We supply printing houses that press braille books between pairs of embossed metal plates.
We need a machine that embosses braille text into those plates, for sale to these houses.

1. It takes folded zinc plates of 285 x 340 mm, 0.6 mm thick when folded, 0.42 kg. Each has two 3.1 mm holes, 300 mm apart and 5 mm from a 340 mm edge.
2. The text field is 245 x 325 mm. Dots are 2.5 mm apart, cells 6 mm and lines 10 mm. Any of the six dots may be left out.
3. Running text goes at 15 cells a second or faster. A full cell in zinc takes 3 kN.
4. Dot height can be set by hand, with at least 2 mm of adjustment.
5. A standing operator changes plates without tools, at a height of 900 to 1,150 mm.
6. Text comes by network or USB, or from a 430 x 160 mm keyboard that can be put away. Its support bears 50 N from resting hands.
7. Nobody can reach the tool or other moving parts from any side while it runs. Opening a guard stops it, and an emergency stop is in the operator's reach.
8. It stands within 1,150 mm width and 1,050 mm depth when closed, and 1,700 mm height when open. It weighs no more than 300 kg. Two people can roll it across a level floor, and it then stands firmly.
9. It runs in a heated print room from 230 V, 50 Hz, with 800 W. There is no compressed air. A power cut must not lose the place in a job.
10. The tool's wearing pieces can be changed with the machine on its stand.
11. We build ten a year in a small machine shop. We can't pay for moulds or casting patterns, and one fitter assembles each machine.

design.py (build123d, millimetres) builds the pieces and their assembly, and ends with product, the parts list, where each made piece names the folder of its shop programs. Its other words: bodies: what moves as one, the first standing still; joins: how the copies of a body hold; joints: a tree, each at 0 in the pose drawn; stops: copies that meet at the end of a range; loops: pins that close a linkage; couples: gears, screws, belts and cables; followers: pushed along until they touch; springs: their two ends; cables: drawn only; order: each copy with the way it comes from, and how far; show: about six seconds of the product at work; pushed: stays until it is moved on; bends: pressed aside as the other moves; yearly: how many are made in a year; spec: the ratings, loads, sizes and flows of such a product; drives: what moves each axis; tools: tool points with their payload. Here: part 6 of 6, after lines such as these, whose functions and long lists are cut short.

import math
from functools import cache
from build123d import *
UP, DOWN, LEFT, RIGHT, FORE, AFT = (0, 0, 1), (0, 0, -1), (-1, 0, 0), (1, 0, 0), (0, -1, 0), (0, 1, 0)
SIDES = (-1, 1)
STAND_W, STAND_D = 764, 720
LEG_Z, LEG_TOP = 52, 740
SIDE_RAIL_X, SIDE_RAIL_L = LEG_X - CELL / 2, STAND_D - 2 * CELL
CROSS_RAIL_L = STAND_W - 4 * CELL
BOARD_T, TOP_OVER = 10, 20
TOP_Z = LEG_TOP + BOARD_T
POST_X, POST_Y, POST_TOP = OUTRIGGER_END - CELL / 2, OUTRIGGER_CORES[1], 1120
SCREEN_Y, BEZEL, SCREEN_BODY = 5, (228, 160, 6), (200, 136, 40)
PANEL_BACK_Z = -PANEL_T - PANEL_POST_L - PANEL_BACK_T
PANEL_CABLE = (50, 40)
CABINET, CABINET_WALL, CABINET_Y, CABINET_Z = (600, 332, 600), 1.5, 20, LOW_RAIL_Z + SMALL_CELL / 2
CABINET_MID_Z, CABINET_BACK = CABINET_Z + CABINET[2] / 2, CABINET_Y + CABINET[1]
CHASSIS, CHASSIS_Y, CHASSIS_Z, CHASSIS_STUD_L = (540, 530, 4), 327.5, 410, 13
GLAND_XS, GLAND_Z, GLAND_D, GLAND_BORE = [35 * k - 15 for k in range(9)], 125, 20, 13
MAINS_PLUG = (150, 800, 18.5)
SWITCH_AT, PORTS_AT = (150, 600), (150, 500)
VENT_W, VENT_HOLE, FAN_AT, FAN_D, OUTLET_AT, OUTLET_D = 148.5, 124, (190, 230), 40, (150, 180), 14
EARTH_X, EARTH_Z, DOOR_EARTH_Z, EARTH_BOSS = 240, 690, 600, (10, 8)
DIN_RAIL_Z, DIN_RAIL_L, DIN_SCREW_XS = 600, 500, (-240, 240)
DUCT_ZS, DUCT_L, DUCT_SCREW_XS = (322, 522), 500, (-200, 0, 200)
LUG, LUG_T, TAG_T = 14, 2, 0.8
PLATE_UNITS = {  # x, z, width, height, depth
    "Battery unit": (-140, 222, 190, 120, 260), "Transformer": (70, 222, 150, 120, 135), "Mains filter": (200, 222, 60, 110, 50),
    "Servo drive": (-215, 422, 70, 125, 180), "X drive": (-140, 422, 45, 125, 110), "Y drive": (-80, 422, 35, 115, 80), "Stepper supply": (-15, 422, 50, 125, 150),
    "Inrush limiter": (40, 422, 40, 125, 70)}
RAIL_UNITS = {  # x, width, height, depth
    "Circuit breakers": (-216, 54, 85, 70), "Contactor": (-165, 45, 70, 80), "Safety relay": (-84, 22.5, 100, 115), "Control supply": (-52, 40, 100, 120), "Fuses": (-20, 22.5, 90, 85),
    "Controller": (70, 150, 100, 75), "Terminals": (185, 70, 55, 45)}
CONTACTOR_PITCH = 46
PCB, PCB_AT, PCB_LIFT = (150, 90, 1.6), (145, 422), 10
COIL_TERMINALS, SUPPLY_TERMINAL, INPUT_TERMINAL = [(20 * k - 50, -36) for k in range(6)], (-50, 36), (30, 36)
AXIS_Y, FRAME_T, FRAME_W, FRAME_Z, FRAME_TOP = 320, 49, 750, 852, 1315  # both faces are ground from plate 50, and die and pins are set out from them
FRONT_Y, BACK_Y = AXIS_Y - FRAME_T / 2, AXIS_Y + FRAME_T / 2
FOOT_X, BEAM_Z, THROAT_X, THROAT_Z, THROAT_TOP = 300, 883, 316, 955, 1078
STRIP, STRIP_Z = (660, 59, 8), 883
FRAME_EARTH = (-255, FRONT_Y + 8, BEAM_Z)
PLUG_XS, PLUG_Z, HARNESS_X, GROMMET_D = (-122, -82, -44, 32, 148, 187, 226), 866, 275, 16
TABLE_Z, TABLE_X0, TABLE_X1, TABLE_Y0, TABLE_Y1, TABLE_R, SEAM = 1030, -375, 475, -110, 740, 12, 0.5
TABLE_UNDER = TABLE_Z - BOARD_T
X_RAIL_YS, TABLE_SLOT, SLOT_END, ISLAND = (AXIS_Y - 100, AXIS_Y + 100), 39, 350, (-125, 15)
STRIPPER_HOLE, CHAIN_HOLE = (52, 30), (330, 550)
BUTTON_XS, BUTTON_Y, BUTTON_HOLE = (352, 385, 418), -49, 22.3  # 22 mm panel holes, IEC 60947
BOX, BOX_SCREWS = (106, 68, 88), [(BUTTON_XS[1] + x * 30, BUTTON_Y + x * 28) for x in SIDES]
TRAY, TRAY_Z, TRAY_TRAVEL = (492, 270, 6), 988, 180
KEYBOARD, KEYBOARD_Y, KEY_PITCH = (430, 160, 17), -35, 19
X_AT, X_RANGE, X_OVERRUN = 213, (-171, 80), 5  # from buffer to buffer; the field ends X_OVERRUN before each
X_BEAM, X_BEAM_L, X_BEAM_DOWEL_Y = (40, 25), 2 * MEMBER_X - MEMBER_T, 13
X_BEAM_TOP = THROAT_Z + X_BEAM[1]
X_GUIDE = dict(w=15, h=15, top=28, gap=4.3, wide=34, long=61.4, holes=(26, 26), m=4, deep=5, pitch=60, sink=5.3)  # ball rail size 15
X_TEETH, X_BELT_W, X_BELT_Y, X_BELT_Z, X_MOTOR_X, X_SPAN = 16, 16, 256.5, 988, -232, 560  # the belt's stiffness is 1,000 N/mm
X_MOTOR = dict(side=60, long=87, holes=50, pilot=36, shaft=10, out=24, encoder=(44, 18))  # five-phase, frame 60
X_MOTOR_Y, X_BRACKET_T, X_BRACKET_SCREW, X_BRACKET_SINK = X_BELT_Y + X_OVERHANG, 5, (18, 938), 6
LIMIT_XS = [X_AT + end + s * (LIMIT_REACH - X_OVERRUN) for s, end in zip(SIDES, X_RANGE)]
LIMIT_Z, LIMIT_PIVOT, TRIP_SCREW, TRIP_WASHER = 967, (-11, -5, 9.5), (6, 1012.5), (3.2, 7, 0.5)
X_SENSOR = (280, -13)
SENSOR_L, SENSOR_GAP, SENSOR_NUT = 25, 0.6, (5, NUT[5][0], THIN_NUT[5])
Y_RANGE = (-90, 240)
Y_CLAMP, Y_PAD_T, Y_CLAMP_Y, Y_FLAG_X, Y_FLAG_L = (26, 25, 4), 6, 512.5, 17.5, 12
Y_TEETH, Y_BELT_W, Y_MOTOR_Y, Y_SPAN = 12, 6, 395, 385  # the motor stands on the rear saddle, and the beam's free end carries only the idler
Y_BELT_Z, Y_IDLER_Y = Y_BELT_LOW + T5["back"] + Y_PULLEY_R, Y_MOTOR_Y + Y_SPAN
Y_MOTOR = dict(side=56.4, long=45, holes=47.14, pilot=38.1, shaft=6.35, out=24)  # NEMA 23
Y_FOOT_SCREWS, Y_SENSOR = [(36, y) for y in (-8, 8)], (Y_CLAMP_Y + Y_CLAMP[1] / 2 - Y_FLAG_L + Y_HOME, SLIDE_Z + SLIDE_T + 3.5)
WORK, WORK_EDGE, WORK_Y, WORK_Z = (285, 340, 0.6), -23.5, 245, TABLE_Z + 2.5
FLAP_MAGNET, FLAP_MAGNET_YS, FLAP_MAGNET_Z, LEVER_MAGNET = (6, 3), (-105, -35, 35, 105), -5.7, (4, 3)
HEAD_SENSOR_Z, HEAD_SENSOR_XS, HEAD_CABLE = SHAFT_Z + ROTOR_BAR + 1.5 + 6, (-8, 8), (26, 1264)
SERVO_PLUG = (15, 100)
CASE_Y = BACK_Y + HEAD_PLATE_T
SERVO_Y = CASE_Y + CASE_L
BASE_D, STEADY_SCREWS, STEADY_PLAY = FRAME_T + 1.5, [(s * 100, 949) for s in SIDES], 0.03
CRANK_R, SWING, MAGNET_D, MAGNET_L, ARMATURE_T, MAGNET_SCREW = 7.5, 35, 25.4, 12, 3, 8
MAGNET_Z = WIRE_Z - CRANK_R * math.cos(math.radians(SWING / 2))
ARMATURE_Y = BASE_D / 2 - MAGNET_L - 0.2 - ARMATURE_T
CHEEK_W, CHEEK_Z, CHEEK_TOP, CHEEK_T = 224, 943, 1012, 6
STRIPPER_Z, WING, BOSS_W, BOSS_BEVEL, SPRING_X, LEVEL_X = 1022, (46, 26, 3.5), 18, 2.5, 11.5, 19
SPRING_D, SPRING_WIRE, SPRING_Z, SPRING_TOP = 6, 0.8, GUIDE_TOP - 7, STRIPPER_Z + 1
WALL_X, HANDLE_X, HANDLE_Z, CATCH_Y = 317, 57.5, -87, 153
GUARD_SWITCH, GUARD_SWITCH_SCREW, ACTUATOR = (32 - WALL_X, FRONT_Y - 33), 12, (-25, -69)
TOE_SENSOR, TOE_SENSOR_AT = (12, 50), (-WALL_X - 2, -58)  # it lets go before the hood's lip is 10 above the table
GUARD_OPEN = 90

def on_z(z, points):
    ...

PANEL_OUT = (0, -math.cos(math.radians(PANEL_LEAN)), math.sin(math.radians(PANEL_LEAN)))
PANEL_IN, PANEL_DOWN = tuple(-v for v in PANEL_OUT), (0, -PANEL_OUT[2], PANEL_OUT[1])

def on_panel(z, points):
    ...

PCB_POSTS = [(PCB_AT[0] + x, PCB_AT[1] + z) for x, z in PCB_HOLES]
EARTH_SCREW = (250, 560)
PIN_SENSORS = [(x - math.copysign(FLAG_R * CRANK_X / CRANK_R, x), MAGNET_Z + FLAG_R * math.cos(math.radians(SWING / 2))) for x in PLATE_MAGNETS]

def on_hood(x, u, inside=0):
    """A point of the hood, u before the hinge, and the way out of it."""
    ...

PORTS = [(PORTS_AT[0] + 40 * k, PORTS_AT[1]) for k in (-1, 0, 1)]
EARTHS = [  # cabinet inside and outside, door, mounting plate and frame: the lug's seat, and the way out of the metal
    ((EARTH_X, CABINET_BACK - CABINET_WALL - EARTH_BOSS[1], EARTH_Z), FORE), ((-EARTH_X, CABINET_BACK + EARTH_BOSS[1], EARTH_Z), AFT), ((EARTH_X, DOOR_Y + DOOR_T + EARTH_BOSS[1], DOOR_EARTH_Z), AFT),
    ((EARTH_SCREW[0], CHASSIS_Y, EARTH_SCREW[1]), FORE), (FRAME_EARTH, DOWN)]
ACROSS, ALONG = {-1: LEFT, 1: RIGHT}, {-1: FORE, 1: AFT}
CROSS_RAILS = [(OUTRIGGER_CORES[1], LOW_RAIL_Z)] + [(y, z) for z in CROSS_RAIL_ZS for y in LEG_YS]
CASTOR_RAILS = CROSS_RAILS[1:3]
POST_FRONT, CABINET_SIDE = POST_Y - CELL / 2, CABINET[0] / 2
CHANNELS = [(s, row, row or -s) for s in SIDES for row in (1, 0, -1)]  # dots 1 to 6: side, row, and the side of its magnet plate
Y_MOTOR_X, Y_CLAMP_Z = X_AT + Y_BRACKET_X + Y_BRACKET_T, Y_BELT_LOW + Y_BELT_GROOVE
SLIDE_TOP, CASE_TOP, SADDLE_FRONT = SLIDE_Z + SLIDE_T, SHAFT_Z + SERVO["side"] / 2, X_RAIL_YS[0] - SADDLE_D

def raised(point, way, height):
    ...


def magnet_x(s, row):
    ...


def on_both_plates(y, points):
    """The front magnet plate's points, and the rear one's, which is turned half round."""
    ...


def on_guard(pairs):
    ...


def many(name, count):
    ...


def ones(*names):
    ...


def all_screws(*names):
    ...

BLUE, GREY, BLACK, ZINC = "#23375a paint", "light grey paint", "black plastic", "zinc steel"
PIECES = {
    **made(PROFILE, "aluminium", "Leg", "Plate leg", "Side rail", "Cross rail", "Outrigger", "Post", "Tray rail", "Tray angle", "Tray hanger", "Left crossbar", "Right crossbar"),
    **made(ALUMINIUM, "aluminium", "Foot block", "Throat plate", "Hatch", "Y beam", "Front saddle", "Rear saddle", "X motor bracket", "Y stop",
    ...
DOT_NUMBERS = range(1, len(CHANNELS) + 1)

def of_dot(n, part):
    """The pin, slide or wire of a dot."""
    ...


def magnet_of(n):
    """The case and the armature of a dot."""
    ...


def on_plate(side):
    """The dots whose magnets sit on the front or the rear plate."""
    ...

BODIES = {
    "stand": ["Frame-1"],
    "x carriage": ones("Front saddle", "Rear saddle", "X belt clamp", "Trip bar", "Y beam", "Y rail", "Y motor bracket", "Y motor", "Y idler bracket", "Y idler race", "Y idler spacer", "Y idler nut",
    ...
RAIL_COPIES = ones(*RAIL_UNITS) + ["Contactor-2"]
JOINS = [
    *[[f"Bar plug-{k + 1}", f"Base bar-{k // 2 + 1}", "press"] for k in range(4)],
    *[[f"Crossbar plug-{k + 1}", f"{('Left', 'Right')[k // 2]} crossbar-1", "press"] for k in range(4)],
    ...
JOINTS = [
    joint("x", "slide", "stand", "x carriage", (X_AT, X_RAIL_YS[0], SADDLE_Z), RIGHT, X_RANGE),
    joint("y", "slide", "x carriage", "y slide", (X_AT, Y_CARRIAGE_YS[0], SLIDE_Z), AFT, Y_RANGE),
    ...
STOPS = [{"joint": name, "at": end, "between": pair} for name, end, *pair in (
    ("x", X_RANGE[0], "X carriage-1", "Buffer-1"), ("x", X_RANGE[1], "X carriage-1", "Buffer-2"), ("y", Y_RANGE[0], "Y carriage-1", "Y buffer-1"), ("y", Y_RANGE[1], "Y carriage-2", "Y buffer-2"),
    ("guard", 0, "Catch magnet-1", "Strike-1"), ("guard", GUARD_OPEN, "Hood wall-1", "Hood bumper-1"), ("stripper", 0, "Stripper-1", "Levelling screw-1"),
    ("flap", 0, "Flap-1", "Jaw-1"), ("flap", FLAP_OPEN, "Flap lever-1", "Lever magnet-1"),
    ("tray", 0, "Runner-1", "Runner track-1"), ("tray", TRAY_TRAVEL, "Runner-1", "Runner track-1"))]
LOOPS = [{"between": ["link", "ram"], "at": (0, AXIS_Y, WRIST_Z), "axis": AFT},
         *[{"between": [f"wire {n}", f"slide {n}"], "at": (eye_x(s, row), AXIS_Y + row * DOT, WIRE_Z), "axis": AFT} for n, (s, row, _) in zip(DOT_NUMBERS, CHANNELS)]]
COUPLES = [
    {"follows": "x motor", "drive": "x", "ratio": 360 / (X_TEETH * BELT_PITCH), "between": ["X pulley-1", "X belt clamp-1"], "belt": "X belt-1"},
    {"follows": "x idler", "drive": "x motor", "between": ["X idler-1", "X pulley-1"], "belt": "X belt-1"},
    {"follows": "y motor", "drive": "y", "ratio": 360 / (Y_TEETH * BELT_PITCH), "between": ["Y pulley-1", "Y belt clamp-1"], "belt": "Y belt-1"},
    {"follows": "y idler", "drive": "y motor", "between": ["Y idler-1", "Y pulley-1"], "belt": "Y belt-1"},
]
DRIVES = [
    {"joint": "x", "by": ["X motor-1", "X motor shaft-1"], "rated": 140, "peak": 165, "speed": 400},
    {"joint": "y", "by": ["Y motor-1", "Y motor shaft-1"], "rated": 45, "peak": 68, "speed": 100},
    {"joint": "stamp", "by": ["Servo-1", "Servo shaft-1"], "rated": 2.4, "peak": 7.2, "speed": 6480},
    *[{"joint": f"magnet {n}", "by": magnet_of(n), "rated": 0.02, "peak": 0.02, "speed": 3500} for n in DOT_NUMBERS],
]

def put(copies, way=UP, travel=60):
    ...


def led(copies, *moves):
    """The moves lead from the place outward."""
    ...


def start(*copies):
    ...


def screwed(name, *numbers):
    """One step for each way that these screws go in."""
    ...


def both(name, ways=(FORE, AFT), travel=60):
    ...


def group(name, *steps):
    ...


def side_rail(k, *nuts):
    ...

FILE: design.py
def cross_rail(k, *nuts):
    connectors = [put(f"Rail connector-{2 * k - 3 + (s > 0)}", ACROSS[s]) for s in SIDES if CROSS_RAILS[k - 1] in CASTOR_RAILS]
    return [start(f"Cross rail-{k}"), *[put(nut, RIGHT, CROSS_RAIL_L) for nut in nuts], *connectors, *screwed("Cross rail screw", 2 * k - 1, 2 * k)]


def x_beam_steps(k, beam):
    return [start(beam), put(f"X rail-{k}"), *screwed("X rail screw", *range(5 * k - 4, 5 * k + 1)), put(f"X carriage-{k}", RIGHT, 150),
            put([f"Buffer-{2 * k - 1}", f"Buffer-{2 * k}"]), *screwed("Buffer screw", 2 * k - 1, 2 * k), put(f"Slot post-{k}")]


def magnet_plate_steps(k, side):
    return [start(f"Magnet plate-{k}"), *[put(magnet_of(n), ALONG[-side]) for n in on_plate(side)], *screwed("Magnet screw", *range(6 * k - 5, 6 * k + 1)),
            *[put(many(name, 3 * k)[-3:], ALONG[side]) for name in ("Pin sensor", "Pin sensor nut")]]


def side_cover(k):
    return group(f"side cover {k}", start(f"Wire keeper-{k}"), put(f"Side cover-{k}"), *screwed("Keeper screw", 2 * k - 1, 2 * k))


def earthed(k, *way):
    """way leads on out of the cabinet."""
    return [led(f"Earth {name}-{k}", tuple(Vector(EARTHS[k - 1][1]) * 30), *way) for name in ("lock washer", "lug", "screw")]


def tray_side(k, s):
    return [start(f"Tray hanger-{k}"), put([f"Runner track-{k}", f"Runner-{k}"], ACROSS[-s]), *screwed("Runner screw", 2 * k - 1, 2 * k), put(f"Tray rail-{k}", ACROSS[-s]),
            put(f"Tray rail plug-{k}", FORE), put(f"Tray angle-{k}", ACROSS[-s]), *screwed("Tray rail screw", 2 * k - 1, 2 * k)]


OUT_OF_CABINET, GUARD_OUT, GUARD_SLOPE = (0, -400, 0), AFT, on_guard([on_hood(0, CATCH_Y)])[0][1]
STAND_ORDER = [
    start(*many("Leg", 3), "Plate leg-1"), put(many("Foot plate", 4), DOWN), *screwed("Foot plate screw"), put("Type plate-1", FORE), put(many("Grooved pin", 2), FORE),
    *[step for k in range(1, 5) for step in (group(f"foot {k}", start(f"Foot base-{k}", f"Foot stud-{k}"), put(f"Foot nut-{k}")), put(f"@foot {k}", DOWN))],
    group("floor frame", *cross_rail(1), put(many("Side rail", 2), FORE, SIDE_RAIL_L), *side_rail(1), *side_rail(2)), put("@floor frame", UP, LEG_TOP),
    group("front low rail", *cross_rail(2, "Castor nut-1", "Castor nut-2")), put("@front low rail", UP, LEG_TOP),
    group("rear low rail", *cross_rail(3, "Castor nut-3", "Castor nut-4")), put("@rear low rail", UP, LEG_TOP), put(many("Castor", 4), DOWN),
    group("left middle rail", start("Side rail-3"), *side_rail(3, "Cabinet nut-1", "Cabinet nut-2")), put("@left middle rail", UP, LEG_TOP),
    group("right middle rail", start("Side rail-4"), *side_rail(4, "Cabinet nut-3", "Cabinet nut-4")), put("@right middle rail", UP, LEG_TOP),
    group("left top rail", start("Side rail-5"), *side_rail(5, "Top nut-1", "Top nut-2")), put("@left top rail"),
    group("right top rail", start("Outrigger-1"), *screwed("Outrigger screw"), put("Gusset nut-1", RIGHT), put("Side rail-6", FORE, SIDE_RAIL_L),
          *side_rail(6, "Top nut-3", "Top nut-4")), put("@right top rail"),
    group("front top rail", *cross_rail(4)), put("@front top rail"), group("rear top rail", *cross_rail(5)), put("@rear top rail"),
    group("cabinet", start("Cabinet-1", *many("Cabinet stud", 4)), put(many("Cabinet gland", len(GLAND_XS)), AFT), led(many("Cabinet gland nut", len(GLAND_XS)), (0, -60, 0), (-20, 0, 60), OUT_OF_CABINET),
          *earthed(1, (0, 0, -40), OUT_OF_CABINET), *earthed(2)),
    put("@cabinet", FORE, 400), *[led(many("Cabinet washer", 2 * k)[-2:], (0, 0, 40), (s * 120, 0, 0)) for k, s in enumerate(SIDES, 1)],
    led(["Cabinet screw-1", "Cabinet screw-2"], (60, 0, 0), OUT_OF_CABINET), led(["Cabinet screw-3", "Cabinet screw-4"], (-60, 0, 0), OUT_OF_CABINET),
    group("chassis", start("Mounting plate-1"), put(ones(*PLATE_UNITS, "Top-hat rail") + many("Duct", 2), FORE), *screwed("Unit screw"), *screwed("Top-hat rail screw"), *earthed(4),
          put(RAIL_COPIES + many("Board standoff", len(PCB_POSTS)), FORE), put("Magnet board-1", FORE), *screwed("Board screw")),
    put("@chassis", FORE, 400), put(many("Mounting plate nut", 4), FORE, 400),
    put(["Main switch-1"] + many("Data socket", 3), LEFT), led(["Main contacts-1"] + many("Data socket nut", 3), (30, 0, 0), OUT_OF_CABINET),
    put("Filter fan-1", LEFT, 100), put("Outlet filter-1"),
    group("door", start("Door-1", *many("Lock", 2), *many("Lock cam", 2)), *earthed(3)), led("@door", (0, 0, 9), (0, -80, 0)),
    put("Mains plug-1"), put("Stand top-1"), *screwed("Stand top screw"),
]
BASE_ORDER = [
    group("base", start("Frame-1"), put("Lifting eye-1"), put(many("Foot block", 2), DOWN), *screwed("Frame foot screw"), put(many("Base bar", 2), DOWN), *screwed("Foot block screw"),
          put(many("Foot block nut", 4), DOWN), *[put([f"{name}-{k}", f"{name}-{k + 2}"], way) for name in ("Bar sleeve", "Bar plug") for k, way in ((1, FORE), (2, AFT))], *earthed(5),
          *[put([f"Mount pad-{k}", f"Mount bell-{k}"], DOWN, 100) for k in range(1, 5)],
          put(many("Mount washer", 4)), put(many("Mount nut", 4)), put("Shaft nut-1", FORE), put("Elevating screw-1", DOWN, 110), put("Lock nut-1", DOWN)),
    put("@base", UP, 100),
    put("Plug strip-1", UP, 100), *screwed("Plug strip screw"), put(many("Socket", len(PLUG_XS)) + many("Grommet", 2), AFT), put(many("Plug", len(PLUG_XS)), FORE),
    *[put(many(name, 2 * k)[-2:], ALONG[s]) for name in ("Member dowel", "Side member") for k, s in enumerate(SIDES, 1)], *screwed("Side member screw"),
]
PIN_UNIT_ORDER = [
    group("front magnets", *magnet_plate_steps(1, -1)), group("rear magnets", *magnet_plate_steps(2, 1)),
    group("stripper", start("Stripper-1"), put(many("Guide pin", 2), DOWN)), side_cover(1), side_cover(2),
    group("pin unit", start("Lower pin housing-1"), put(many("Housing dowel", 2)), *[put(of_dot(n, "pin")) for n in DOT_NUMBERS],
          *[led(of_dot(n, "slide"), (CHANNELS[n - 1][0] * 9, 0, 0), (0, 0, 60)) for n in DOT_NUMBERS],
          *[put(of_dot(n, "wire"), ALONG[CHANNELS[n - 1][2]], 30) for n in (2, 5, 1, 3, 4, 6)], put("Upper pin housing-1"), *screwed("Pin housing screw"), put(many("Stripper spring", 2)),
          put(many("Levelling nut", 2)), put("@stripper"), *screwed("Levelling screw"), put("@front magnets", FORE), put("@rear magnets", AFT), *screwed("Magnet plate screw"),
          put("@side cover 1"), put("@side cover 2"), *screwed("Side cover screw")),
    led("@pin unit", (0, 0, 41), (0, -120, 0)), *screwed("Seat screw"), *screwed("Steady screw"), put(["Steady nut-1", "Steady nut-2"], FORE), put(["Steady nut-3", "Steady nut-4"], AFT),
]
X_ORDER = [
    group("x drive", start("X motor bracket-1"), put(ones("X motor", "X motor shaft"), AFT), *screwed("X motor screw"), put("X pulley-1", FORE), *screwed("X pulley screw")),
    put("@x drive", FORE, 120), *screwed("X bracket screw"), put("X idler spacer-1", FORE), put(ones("X idler", "X idler race"), FORE), *screwed("X idler screw"),
    {"put": ["X belt-1"], "in_place": "wound"},  # both belts are endless, and are laid over their wheels slack
    group("front x beam", *x_beam_steps(1, "Front X beam-1"), *[put([f"Limit switch-{k}", f"Limit lever-{k}"], FORE) for k in (1, 2)],
          *screwed("Limit switch screw"), put("X sensor-1", DOWN), put("X sensor nut-1")), put("@front x beam", UP, 100),
    group("front saddle", start("Front saddle-1"), put("Trip bar-1", FORE), put(many("Trip bar washer", 2), FORE), *screwed("Trip bar screw")), put("@front saddle"), *screwed("Saddle screw", 1, 2, 3, 4),
    led("X belt clamp-1", (0, 0, -2), (0, 120, 0)), *screwed("X clamp screw"), led("X belt guard-1", (0, 0, -68), (0, -120, 0)), *screwed("X guard screw"),
    group("rear x beam", *x_beam_steps(2, "Rear X beam-1")), put("@rear x beam", UP, 100), put("Rear saddle-1"), *screwed("Saddle screw", 5, 6, 7, 8),
    *[put(many("Beam dowel", 4 * k)[-4:], ACROSS[s]) for k, s in enumerate(SIDES, 1)], *screwed("X beam screw"), put(many("Slot cover", 2), LEFT, 760), *screwed("Slot post screw"),
]
TABLE_ORDER = [
    led("Throat plate-1", (0, 0, 13), (0, 120, 0)), led("Hatch-1", (0, 0, 8), (0, 120, 0)), *screwed("Hatch screw"), put(ones("Middle table", "Rear table")), put("Table grommet-1"),
    group("left runner", *tray_side(1, -1)), group("right runner", *tray_side(2, 1)),
    group("front table", start("Front table-1"), put("Toe sensor-1", DOWN), put("Toe sensor nut-1", DOWN), put(many("Hood bumper", 2)),
          put("@left runner", DOWN), put("@right runner", DOWN), *screwed("Hanger screw"), put(many("Hanger nut", 4), DOWN), put("Tray-1", FORE, 300), *screwed("Tray screw"),
          put(many("Tray nut", 4), DOWN), put("Button box-1", DOWN), *screwed("Button box screw")),
    put("@front table", UP, 150), *screwed("Table screw"), *screwed("Slot cover screw"),
    group("buttons", start("Button plate-1"), put(ones("Print key", "Print key cap")), put(ones("Lamp", "Lamp lens")), put(ones("Emergency stop", "Emergency stop head")),
          put(ones("Print key contacts", "Lamp holder", "Emergency stop contacts"), DOWN)), put("@buttons"), *screwed("Button plate screw"), put("Keyboard-1", FORE, 200),
]
HEAD_ORDER = [
    group("ram", start("Link-1"), put(ones("Needle bearing", "Wrist bush"), FORE), put("Ram-1", DOWN), put("Wrist pin-1", FORE)),
    group("shaft", start("Eccentric shaft-1"), put("Grease nipple-1", FORE)),
    group("head", start("Head plate-1"), put(["Bearing outer ring-2", "Bearing inner ring-2"], FORE), put(many("Case dowel", 2), AFT), put("Coupling case-1", AFT), *screwed("Coupling case screw"),
          put("Ram guide-1", FORE), put("Ram bush-1"), *screwed("Ram guide screw"), put("@ram", UP, 100), put("@shaft", FORE, 130), put("Stamp-1", DOWN), *screwed("Stamp screw"),
          put("Front stamp guard-1", FORE), put("Rear stamp guard-1", AFT), *screwed("Stamp guard screw")),
    put(["Head dowel-1", "Head dowel-2"], FORE), put(["Head dowel-3", "Head dowel-4"], AFT), put("@head", AFT, 120), *screwed("Head plate screw"),
    group("head housing", start("Head housing-1"), put(["Bearing outer ring-1", "Bearing inner ring-1"], AFT), put("Head sensor-1", FORE), *screwed("Head sensor screw")),
    put("@head housing", FORE), *screwed("Head housing screw"), put("Rotor-1", FORE), put("Rotor screw-1", DOWN, 80),
    put("Head cover-1", FORE), *screwed("Head cover screw"), put(ones("Name plate", "Strike"), FORE), *screwed("Strike screw"), *screwed("Cover plug screw"),
    put("Coupling-1", AFT), put(ones("Servo", "Servo shaft"), AFT), *screwed("Servo screw"), put(all_screws("Coupling screw")), put("Coupling cover-1"), *screwed("Coupling cover screw"),
]

Y_ORDER = [
    put("Y beam-1", AFT, 850), *screwed("Y beam screw"), put("Y rail-1", AFT, 850), led(all_screws("Y rail screw"), (0, 0, 16), (0, -750, 0)),
    group("flap", start("Flap-1"), put(many("Flap magnet", len(FLAP_MAGNET_YS)), RIGHT), put(many("Flap pad", 2), DOWN), put("Flap pin-1", AFT), *both("Pivot block"), put("Flap lever-1", FORE), *screwed("Lever screw")),
    group("y slide", start("Y slide-1"), put("Lever magnet-1", LEFT)),
    group("holder", start("Jaw-1"), put(many("Locating pin", 2), DOWN), put("Embossing plate-1"), put("@flap"), *screwed("Pivot block screw"),
          put("@y slide"), *screwed("Jaw screw"), put(many("Y carriage", 2), DOWN), *screwed("Y slide screw"),
          put(ones("Groove plate", "Y belt pad")), *screwed("Groove plate screw")),
    put("@holder", FORE, 600), put(many("Y stop", 2)), *screwed("Y stop screw"),
    *[led(f"Y buffer-{k}", (0, -s, 0), (0, 0, 40)) for k, s in enumerate(SIDES, 1)],
]
Y_DRIVE_ORDER = [
    group("y bracket", start("Y motor bracket-1"), put("Margin sensor-1", RIGHT), put("Margin sensor nut-1", RIGHT)), put("@y bracket"), *screwed("Y bracket screw"),
    group("y drive", start(*ones("Y motor", "Y motor shaft")), put("Y pulley-1", LEFT), *screwed("Y pulley screw")), put("@y drive", RIGHT), *screwed("Y motor screw"),
    group("y idler", start("Y idler bracket-1"), put("Y idler spacer-1", LEFT), put(ones("Y idler", "Y idler race"), LEFT), *screwed("Y idler screw"), put("Y idler nut-1", RIGHT)),
    put("@y idler"), *screwed("Idler bracket screw"), {"put": ["Y belt-1"], "in_place": "wound"}, led("Y belt clamp-1", (0, 0, 2), (-60, 0, 0)), *screwed("Y clamp screw"),
    put("Y belt guard-1", UP, 80), *screwed("Y guard screw"),
]
GUARD_ORDER = [
    group("left crossbar", start("Left crossbar-1"), put("Crossbar strip-1", RIGHT, 250), *screwed("Strip screw", 1, 2), *both("Crossbar plug", (RIGHT, LEFT)),
          put("Guard switch-1", DOWN), *screwed("Guard switch screw")), put("@left crossbar", FORE),
    group("right crossbar", start("Right crossbar-1"), put("Crossbar strip-2", LEFT, 250), *screwed("Strip screw", 3, 4), put("Crossbar plug-3", LEFT), put("Crossbar plug-4", RIGHT)),
    put("@right crossbar", FORE), *screwed("Crossbar screw"),
    group("guard", start("Hood-1"), *both("Hood wall", (LEFT, RIGHT)), *screwed("Hood screw"), put("Handle-1"), *screwed("Handle screw"), put("Catch magnet-1", GUARD_SLOPE), *screwed("Catch screw"),
          put("Switch actuator-1", RIGHT), *screwed("Actuator screw"), put("Toe flag-1", RIGHT), *screwed("Toe flag screw"),
          *[put([f"Fixed leaf-{k}", f"Moving leaf-{k}"], GUARD_OUT) for k in (1, 2)], put(many("Hinge backing", 2), FORE), *screwed("Moving leaf screw")),
    put("@guard", FORE, 150), *screwed("Fixed leaf screw"),
]
PANEL_ORDER = [
    group("post", start("Post-1"), put("Gusset nut-2", DOWN), put("Gusset-1", FORE), *screwed("Gusset screw", 2), *screwed("Post foot screw")), put("@post", RIGHT),
    *screwed("Gusset screw", 1), put("Outrigger cap-1", RIGHT),
    group("panel back", start("Panel back-1"), put("Panel gland-1", PANEL_IN), put("Panel arm-1", PANEL_IN), *screwed("Panel arm screw"),
          put(many("Panel arm nut", 2), PANEL_OUT)),
    group("panel", start("Panel housing-1"), put(ones("Touch panel", "Display"), PANEL_OUT), *screwed("Screen screw"), put(many("Panel standoff", 4), PANEL_IN, 80), *screwed("Panel front screw"),
          put("@panel back", PANEL_IN), *screwed("Panel back screw"), *screwed("Panel wall screw")),
    put("@panel"), *screwed("Post screw"),
]

BEND = 3.5  # diameters


def cable(d, *way, finish="black rubber"):
    """Straight runs and bends. A name among the corners is the body that carries those after it; a pair is a point and its direction."""
    body, corners = "stand", []
    for item in way:
        if isinstance(item, str):
            body = item
        else:
            corners.append((body, Vector(item[0]), Vector(item[1])) if len(item) == 2 else (body, Vector(item), None))
    runs = [(b[1] - a[1]).normalized() for a, b in zip(corners, corners[1:])]
    through = []
    for (body, point, heading), before, after in zip(corners, runs[:1] + runs, runs + runs[-1:]):
        reach = 0 if heading else BEND * d * math.tan(math.radians(before.get_angle(after)) / 2)
        through += [(body, point - before * reach, before), (body, point + after * reach, after)] if reach > 0.1 else [(body, point, heading or after)]
    return {"d": d, "finish": finish, "through": through}


def terminal(name, dx=0, dz=0):
    if name in PLATE_UNITS:
        x, z, _, _, d = PLATE_UNITS[name]
        return (x + dx, CHASSIS_Y - d - 10, z + dz)
    return (RAIL_UNITS[name][0] + dx, CHASSIS_Y - RAIL_UNITS[name][3], DIN_RAIL_Z + dz)


def earth_end(k, out=0):
    """The mouth of a lug's barrel, or a point so far before it."""
    return raised(raised(*EARTHS[k - 1], TAG_T + 2.4), LEFT, 17 + out)


def on_board(point):
    return (PCB_AT[0] + point[0], CHASSIS_Y - PCB_LIFT - PCB[2], PCB_AT[1] + point[1])


def ducted(a, b, d=4, finish="grey plastic"):
    """From one terminal in the cabinet to another, by the nearest ducts."""
    y, out, end = CHASSIS_Y - 25, 2 * BEND * d, DUCT_L / 2 + BEND * d + 2
    (za, ya), (zb, yb) = [(DUCT_ZS[p[2] > DUCT_ZS[0]], min(p[1] - out / 2 - 1, y - out - 15)) for p in (a, b)]
    across = [(end, y, za), (end, y, zb)] if za != zb else []
    return cable(d, a, (a[0], ya, a[2]), (a[0], ya, za), (a[0], y, za), *across, (b[0], y, zb), (b[0], yb, zb), (b[0], yb, b[2]), b, finish=finish)


def inward(gland, y, end, off=(0, 0)):
    """Through a gland, along the cabinet's floor to y, and up to a terminal."""
    x, z = GLAND_XS[gland] + off[0], GLAND_Z + off[1]
    return [(x, CABINET_BACK + 110, z), (x, y, z), (x, y, end[2]), (end[0], y, end[2]), end]


def drop(x, y, z, gland, front, end, off=(0, 0)):
    """Down behind the stand's top, and on into the cabinet."""
    return [(x + off[0], y + off[1], z), (x + off[0], y + off[1], 330), *inward(gland, front + off[1], end, off)]


def bundle(k, d):
    """The place of a lead among seven."""
    return (d * math.cos(math.radians(60 * k)), d * math.sin(math.radians(60 * k))) if k < 6 else (0, 0)


def plug_lead(k, x):
    s, off = math.copysign(1, x), bundle(k, 3.6)
    hole, z, y = s * HARNESS_X + off[0], PLUG_Z + off[1], BACK_Y - 21
    round_plugs = [(x + s * 26, y, PLUG_Z), (x + s * 26, y - 34, z), (hole, y - 34, z)] if abs(x) < 200 else [(hole, y, z)]
    end = on_board(COIL_TERMINALS[k]) if k < 6 else terminal("Controller", 60, -15)
    return cable(3.5, (x + s * 12, y, PLUG_Z), *round_plugs, (hole, BACK_Y + 35, z), *drop(DROP_XS[2], DROP_Y, PLUG_Z, 6, 150, end, off)[:-2], (end[0], 200, end[2]), end)


def magnet_lead(n):
    s, row, side = CHANNELS[n - 1]
    x, y, edge, back, z = PLUG_XS[n - 1], AXIS_Y + side * (BASE_D - MAGNET_L) / 2, s * (CHEEK_W / 2 + 9 + 3 * row), BACK_Y + 28, THROAT_Z + 8
    return cable(2.5, (x, BACK_Y + STRIP[2] + 4, PLUG_Z), (x, back, PLUG_Z), (edge, back, z), "pin unit", (edge, y, z), (magnet_x(s, row), y, z), (magnet_x(s, row), y, MAGNET_Z - MAGNET_D / 2))


def pin_sensor_lead(point, way):
    (x, y, z), back, edge, low = Vector(point) + Vector(way) * SENSOR_L, BACK_Y + 36, CHEEK_W / 2 + 18, THROAT_Z + 10
    turn = y + way[1] * 7
    down = [(x, turn, low), (edge, turn, low), (edge, back, low)] if way == FORE else [(x, turn, low - 20)]
    return cable(2, "pin unit", (x, y, z), (x, turn, z), *down, "stand", (PLUG_XS[-1], back, PLUG_Z), (PLUG_XS[-1], BACK_Y + STRIP[2] + 4, PLUG_Z))


def throat_way(x):
    """Under the front X beam, over the frame's lower beam and under the rear X beam."""
    return [(x, 258, THROAT_Z - 13), (x, 284, THROAT_Z + 7), (x, 362, THROAT_Z + 7), (x, 395, THROAT_Z - 25)]


def through_throat(x, end, off):
    return [*throat_way(x), *drop(DROP_XS[2], DROP_Y + 13, 900, 5, 130, end, off)]


def left_drop(end, off):
    return drop(DROP_XS[0] - 3, DROP_Y + 10, 900, 2, 160, end, off)


def chain(dy=0):
    return ["x carriage", ((X_AT + 48, CHAIN_HOLE[1] + CHAIN_W + dy, CHAIN_Z), RIGHT), "stand", ((CHAIN_HOLE[0] + 25, CHAIN_HOLE[1] - dy, CHAIN_Z), LEFT)]


def chained(dy, end):
    """From the Y beam through the chain, and down through the rear table."""
    x, y = CHAIN_HOLE
    return [(X_AT + 29, y + CHAIN_W + dy, CHAIN_Z), *chain(dy), (x, y - dy, CHAIN_Z), (x, y - dy, 930), *drop(DROP_XS[2] - 9, DROP_Y + 13, 900, 4, 110, end, (dy, 0))]


DROP_XS, DROP_Y, CHAIN_W, CHAIN_Z = (-15, 10, 194), STAND_D + TOP_OVER + 12, 120, TABLE_Z + 9
SERVO_LEAD = (SERVO_Y + SERVO_PLUG[1] + 12, CASE_TOP + 15)
X_LEAD, Y_LEAD = (X_MOTOR_X - X_MOTOR["side"] / 2 - 5, X_MOTOR_Y + X_MOTOR["long"] - 7.5, X_BELT_Z), (Y_MOTOR_X + Y_MOTOR["long"] - 7.5, Y_MOTOR_Y, Y_BELT_Z + Y_MOTOR["side"] / 2 + 5)
ENCODER_LEAD, TOE_LANE = (X_MOTOR_X - X_MOTOR["encoder"][0] / 2, X_MOTOR_Y + X_MOTOR["long"] + X_MOTOR["encoder"][1] / 2, X_BELT_Z), -278
LIMIT_Y, BOX_Z, CONTACT_Z = X_RAIL_YS[0] - X_BEAM[0] / 2 - 5, TABLE_UNDER + 26 - BOX[2], TABLE_Z - 42
SWITCH_BACK, FAN_LEAD = (CABINET_WALL - CABINET_SIDE + 42, *SWITCH_AT), (FAN_D - CABINET_SIDE - 8, FAN_AT[0], FAN_AT[1] + VENT_HOLE / 2)
EARTH_BAR, KEYBOARD_LEAD = [terminal("Terminals", 20, dz) for dz in (-10, 0, 10)], (KEYBOARD_Y + KEYBOARD[1] / 2, TRAY_Z + 14)
MARGIN_END, STRAP_X, EARTH_COLOUR = X_AT + Y_FLAG_X + SENSOR_GAP + SENSOR_L, 12 - FOOT_X, "#9bb52e plastic"

# Earth: from the mains cord to the terminals, and from there a wire each to the mounting plate, the cabinet and the door; a strap joins the cabinet and the frame.
# Rails. 230 V 16 A (3.5 A mean): mains plug, main switch (its auxiliary contact switches the battery unit off too), breaker 16 A, mains filter, terminals. From there:
#   - two contactors in series and the inrush limiter feed the servo drive (230 V, 13 A peak) and the transformer, whose rectifier gives 8 A at 43 V, and stays under the drives' 48 V on high mains;
#   - the breaker 6 A feeds the battery unit, which carries only the control supply (1.3 A), so that a job outlasts a power cut.
#   24 V 10 A: control supply, then the fuses: 4 A magnet board (by the safety relay), 2 A controller and touch panel, 1 A safety relay and coils, 1 A sensors, 1 A fan.
# Servo (4.2 A, 12.6 A peak) and its encoder: servo drive, a cable each. X motor (3.8 A) and its encoder: X drive, a cable each. Y motor (2 A): Y drive, through the chain.
# Six rotary magnets (0.42 A each): magnet board, by plugs 1 to 6, with two poles of 2 A to each lead. Six pin sensors: controller, by plug 7.
# Head sensor, X sensor, margin sensor, two limit switches, print key, lamp, touch panel and data sockets: controller. The keyboard (5 V) plugs into the USB socket.
# The emergency stop, the toe sensor and the guard switch open the safety relay, two channels each. It tells the controller and cuts the magnet board at once; the drives brake their motors,
#   and after 0.1 s it takes their torque off. The emergency stop drops both contactors too; the guard leaves the mains on. The print key resets it, if both contactors have opened.
CABLES = [
    cable(9, (MAINS_PLUG[0] + 60, *MAINS_PLUG[1:]), (405, MAINS_PLUG[1], 8), (410, 640, 62), (GLAND_XS[8], 630, 50), *inward(8, SWITCH_AT[0], SWITCH_BACK)[:-2], SWITCH_BACK),
    cable(4, (*SWITCH_BACK[:2], SWITCH_AT[1] + 10), (RAIL_UNITS["Circuit breakers"][0], SWITCH_AT[0], SWITCH_AT[1] + 10), terminal("Circuit breakers", 0, 10), finish="grey plastic"),
    *[ducted(terminal(*a), terminal(*b)) for a, b in (
        (("Circuit breakers", 0, -10), ("Mains filter", 0, 20)), (("Mains filter", 0, -20), ("Terminals", -20)),
        (("Terminals", -10), ("Circuit breakers", 18, 10)), (("Circuit breakers", 18, -10), ("Battery unit", 0, 20)), (("Battery unit", 0, -20), ("Control supply", 0, 15)),
        (("Terminals",), ("Contactor", -15)), (("Contactor", -5), ("Contactor", CONTACTOR_PITCH - 15)), (("Contactor", CONTACTOR_PITCH + 10), ("Inrush limiter", 0, 30)),
        (("Inrush limiter",), ("Servo drive", 0, 35)), (("Inrush limiter", 0, -30), ("Transformer", 0, 20)),
        (("Transformer", 0, -20), ("Stepper supply", 0, -30)), (("Stepper supply", 0, 30), ("X drive", 0, 35)), (("Stepper supply", 0, 15), ("Y drive", 0, 30)),
        (("Control supply", -15), ("Fuses", 7)), (("Fuses",), ("Controller", -55)), (("Fuses", -7), ("Safety relay", 7)),
        (("Safety relay",), ("Contactor", 10, -10)), (("Safety relay", -7), ("Contactor", CONTACTOR_PITCH - 5, -10)), (("Safety relay", 0, 8), ("Controller", -65)),
        (("Safety relay", -7, 8), ("Servo drive", 0, 5)), (("Safety relay", 7, 8), ("X drive", 0, 5)), (("X drive", 0, -5), ("Y drive",)),
        (("Controller", -45), ("Servo drive", 0, 20)), (("Controller", -35), ("X drive", 0, 20)), (("Controller", -15), ("Y drive", 0, 15)))],
    ducted(terminal("Safety relay", 0, 15), on_board(SUPPLY_TERMINAL)), ducted(terminal("Controller", -25), on_board(INPUT_TERMINAL)),
    cable(2.5, (*SWITCH_BACK[:2], SWITCH_AT[1] - 10), (-200, SWITCH_AT[0], SWITCH_AT[1] - 10), (-200, 40, 330), (terminal("Battery unit")[0], 40, terminal("Battery unit")[2]), terminal("Battery unit"), finish="grey plastic"),
    cable(3, FAN_LEAD, (*FAN_LEAD[:2], DIN_RAIL_Z - 40), (RAIL_UNITS["Fuses"][0], FAN_AT[0], DIN_RAIL_Z - 40), (RAIL_UNITS["Fuses"][0], FAN_AT[0], DIN_RAIL_Z - 12), terminal("Fuses", 0, -12)),
    *[cable(3, end, raised(end, FORE, 25), *way, earth_end(k, 20), earth_end(k), finish=EARTH_COLOUR) for k, end, way in (
        (4, EARTH_BAR[0], [(EARTH_BAR[0][0], EARTH_BAR[0][1] - 25, EARTH_SCREW[1])]), (1, EARTH_BAR[2], [(EARTH_BAR[2][0], EARTH_BAR[2][1] - 25, EARTH_Z)]))],
    cable(3, EARTH_BAR[1], (EARTH_BAR[1][0], 160, DIN_RAIL_Z), (EARTH_BAR[1][0], 90, 480), "door", (EARTH_BAR[1][0] - 20, 30, DOOR_EARTH_Z), earth_end(3, 25), earth_end(3), finish=EARTH_COLOUR),
    *[cable(4, (14 - CABINET_SIDE, y, z), (x, y, z), (x, y, DIN_RAIL_Z + 15), terminal("Controller", x - RAIL_UNITS["Controller"][0], 15), finish="grey plastic") for x, (y, z) in zip((50, 60, 70), PORTS)],
    cable(10, (-SERVO_PLUG[0], *SERVO_LEAD), (-SERVO_PLUG[0], SERVO_LEAD[0] + 40, SERVO_LEAD[1]), *drop(DROP_XS[0], DROP_Y, 1150, 0, 90, terminal("Servo drive", 0, -30))),
    cable(8, (SERVO_PLUG[0], *SERVO_LEAD), (SERVO_PLUG[0], SERVO_LEAD[0] + 40, SERVO_LEAD[1]), *drop(DROP_XS[1], DROP_Y, 1150, 1, 105, terminal("Servo drive", 0, -10))),
    cable(6, X_LEAD, (X_LEAD[0] - 25, *X_LEAD[1:]), (X_LEAD[0] - 25, 392, 925), *left_drop(terminal("X drive", 0, -20), (-3, 0))),
    cable(4, ENCODER_LEAD, (TOE_LANE - 7, *ENCODER_LEAD[1:]), (TOE_LANE - 7, 392, 925), *left_drop(terminal("X drive", 0, -32), (3, -2.2))),
    cable(4, (*TOE_SENSOR_AT, TABLE_Z - SEAM - TOE_SENSOR[1]), (*TOE_SENSOR_AT, THROAT_Z + 10), (TOE_SENSOR_AT[0], 120, THROAT_Z + 10), (TOE_LANE, 185, THROAT_Z - 13), *throat_way(TOE_LANE), *left_drop(terminal("Safety relay", 0, -15), (3, 2.2))),
    cable(2.5, (14, FRONT_Y - 22, HEAD_SENSOR_Z + 3), (HEAD_CABLE[0], FRONT_Y - 24, HEAD_CABLE[1]), (HEAD_CABLE[0], CASE_Y + 20, HEAD_CABLE[1]), (34, SERVO_LEAD[0], SERVO_LEAD[1]),
          *drop(DROP_XS[1], DROP_Y + 8, 1150, 3, 170, terminal("Controller", -60, -15), (2, 0))),
    cable(4, (GUARD_SWITCH[0], GUARD_SWITCH[1] + 7, 1072), (GUARD_SWITCH[0], BACK_Y + 15, 1072), (GUARD_SWITCH[0], BACK_Y + 10, 1125), (-80, BACK_Y + 10, 1125),
          *drop(DROP_XS[1], DROP_Y + 8, 1125, 3, 180, terminal("Safety relay", -5, -15), (-2, 0))),
    *[cable(3, (x, y, z), (x, y, THROAT_Z - 13), *turn, *through_throat(lane, terminal("Controller", dx, -15), off)) for x, y, z, turn, lane, dx, off in (
        (LIMIT_XS[0], LIMIT_Y, LIMIT_Z - 8, [(276, LIMIT_Y, THROAT_Z - 13)], 276, -45, (-4, 2)), (LIMIT_XS[1], LIMIT_Y, LIMIT_Z - 8, [], 291, -35, (0, 4)),
        (X_SENSOR[0], X_RAIL_YS[0] + X_SENSOR[1], X_BEAM_TOP + X_GUIDE["gap"] - SENSOR_GAP - SENSOR_L, [], 284, -25, (4, 2)))],
    *[cable(4, (x, BUTTON_Y + off, CONTACT_Z), (x, BUTTON_Y + off, BOX_Z), (285 + off, BUTTON_Y + off, BOX_Z), (315 + off, 120, 970), (298 + off, 185, THROAT_Z - 13),
            *through_throat(298 + off, end, (off, -2.5)), finish="grey plastic")
      for x, off, end in ((BUTTON_XS[2], -2.2, terminal("Safety relay", 5, -15)), (BUTTON_XS[1], 2.2, terminal("Controller", 0, -15)))],
    *[cable(2, *[(x, y, CONTACT_Z - sag) for x, sag in ((BUTTON_XS[0] + 5, 0), (BUTTON_XS[0] + 5, 10), (BUTTON_XS[1] - 5, 10), (BUTTON_XS[1] - 5, 0))]) for y in (BUTTON_Y - 8, BUTTON_Y + 8)],
    cable(5, "x carriage", Y_LEAD, (*Y_LEAD[:2], Y_LEAD[2] + 20), (Y_LEAD[0], 440, Y_LEAD[2] + 20), (X_AT + 29, 530, CHAIN_Z + 5), *chained(2, terminal("Y drive", 0, -20))),
    cable(3, "x carriage", (MARGIN_END, *Y_SENSOR), (MARGIN_END + 18, *Y_SENSOR), (X_AT + 29, 480, CHAIN_Z), *chained(-3, terminal("Controller", -15, -15))),
    cable(16, *chain(), finish=BLACK),
    cable(7, *[on_panel(z, [PANEL_CABLE])[0] for z in (-SCREEN_BODY[2], PANEL_BACK_Z - 75)], (POST_X + 35, POST_Y + 40, 1030), (POST_X, POST_Y + 28, 950), (POST_X, POST_Y + 28, 690), (330, 400, 670),
          *inward(7, 80, terminal("Controller", 30, 15))),
    *[plug_lead(k, x) for k, x in enumerate(PLUG_XS)], *[magnet_lead(n) for n in DOT_NUMBERS],
    *[pin_sensor_lead(*place) for place in on_both_plates(ARMATURE_Y + ARMATURE_T + SENSOR_GAP, PIN_SENSORS)],
    cable(4, earth_end(5), earth_end(5, 16), (STRAP_X, FRAME_EARTH[1], TOP_Z + 4), (STRAP_X, DROP_Y, TOP_Z + 4), (STRAP_X, DROP_Y, 660), (STRAP_X, 420, 660), earth_end(2, 28), earth_end(2),
          finish="copper"),
    cable(3.5, "tray", *on_z(KEYBOARD_LEAD[1], [(0, KEYBOARD_LEAD[0]), (0, 75), (150, 75), (150, 135)]), "stand", *on_z(KEYBOARD_LEAD[1], [(-140, 135), (-140, 175)]), (-140, 182, THROAT_Z - 13),
          *throat_way(-150), (DROP_XS[0] - 8, DROP_Y + 4, 900), (DROP_XS[0] - 8, DROP_Y + 4, 600), (-335, 400, PORTS_AT[1]), (-335, *PORTS[2]), (-CABINET_SIDE - 8, *PORTS[2])),
]

CELL_PITCH, LINE_PITCH, BLOW = 6, 10, 3000  # the blow, in newtons, is that of six dots in zinc
FIRST_CELL = (X_RANGE[0] + 2 * CELL_PITCH, Y_RANGE[1] - 6)
CELLS = [(0, 0, (1, 2, 3, 4)), (1, 0, (1, 3, 6)), (2, 0, (1, 3, 4)), (2, 1, (1, 2, 5)), (1, 1, (2, 4, 5, 6)), (0, 1, (1,))]  # column, line and dots


def emboss(k, column, line, dots):
    """The plate steps and the pins are set while the stamp is up; then one turn."""
    place = {"x": FIRST_CELL[0] + column * CELL_PITCH, "y": FIRST_CELL[1] - line * LINE_PITCH, **{f"magnet {n}": SWING * (n in dots) for n in DOT_NUMBERS}}
    return [{"move": place, "seconds": 0.15 if k else 1}, *[{"move": {"stamp": 360 * k + turn}, "seconds": 0.15, "steady": True} for turn in (180, 360)]]


SHOW = [{"move": {"guard": GUARD_OPEN}, "seconds": 1}, *[step for k, cell in enumerate(CELLS) for step in emboss(k, *cell)],
        {"move": {"x": 0, "y": 0, **{f"magnet {n}": 0 for n in DOT_NUMBERS}}, "seconds": 1}, {"move": {"guard": 0}, "seconds": 1}]

product = {
    "name": "Braille plate embosser", "yearly": 10, "pieces": PIECES, "bodies": BODIES, "joins": JOINS, "joints": JOINTS, "stops": STOPS, "loops": LOOPS, "couples": COUPLES,
    "followers": [{"joint": "stripper", "between": ["Stripper-1", "Stamp-1"], "toward": 1}, {"joint": "dot height", "between": ["Shaft nut-1", "Frame-1"], "toward": -1},
                  *[{"joint": f"limit {k}", "between": [f"Limit lever-{k}", "Trip bar-1"], "toward": -1} for k in (1, 2)],
                  *[{"joint": f"pin {n}", "between": [of_dot(n, "pin"), of_dot(n, "slide")], "pushed": True} for n in DOT_NUMBERS]],
    "springs": [{"copy": f"Stripper spring-{k}", "from": ["pin unit", (s * SPRING_X, AXIS_Y, SPRING_Z)], "to": ["stripper", (s * SPRING_X, AXIS_Y, SPRING_TOP)]} for k, s in enumerate(SIDES, 1)],
    "bends": [["Embossing plate-1", "Stamp-1"], ["Embossing plate-1", "Stripper-1"], *[[pad, "Embossing plate-1"] for pad in many("Flap pad", 2)]],
    "drives": DRIVES, "tools": [{"on": "Jaw-1", "at": (X_AT + WORK_EDGE, WORK_Y, WORK_Z), "payload_kg": 0.42}],
    "cables": CABLES,
    "order": STAND_ORDER + BASE_ORDER + PIN_UNIT_ORDER + X_ORDER + TABLE_ORDER + HEAD_ORDER + Y_ORDER + GUARD_ORDER + Y_DRIVE_ORDER + PANEL_ORDER,
    "show": SHOW,
    "spec": {"grams": 252000, "volts": 230, "watts": 800, "loads": [{"on": "Stamp-1", "newtons": BLOW, "way": UP}, {"on": "Lower pin housing-1", "newtons": BLOW, "way": DOWN}]},
}
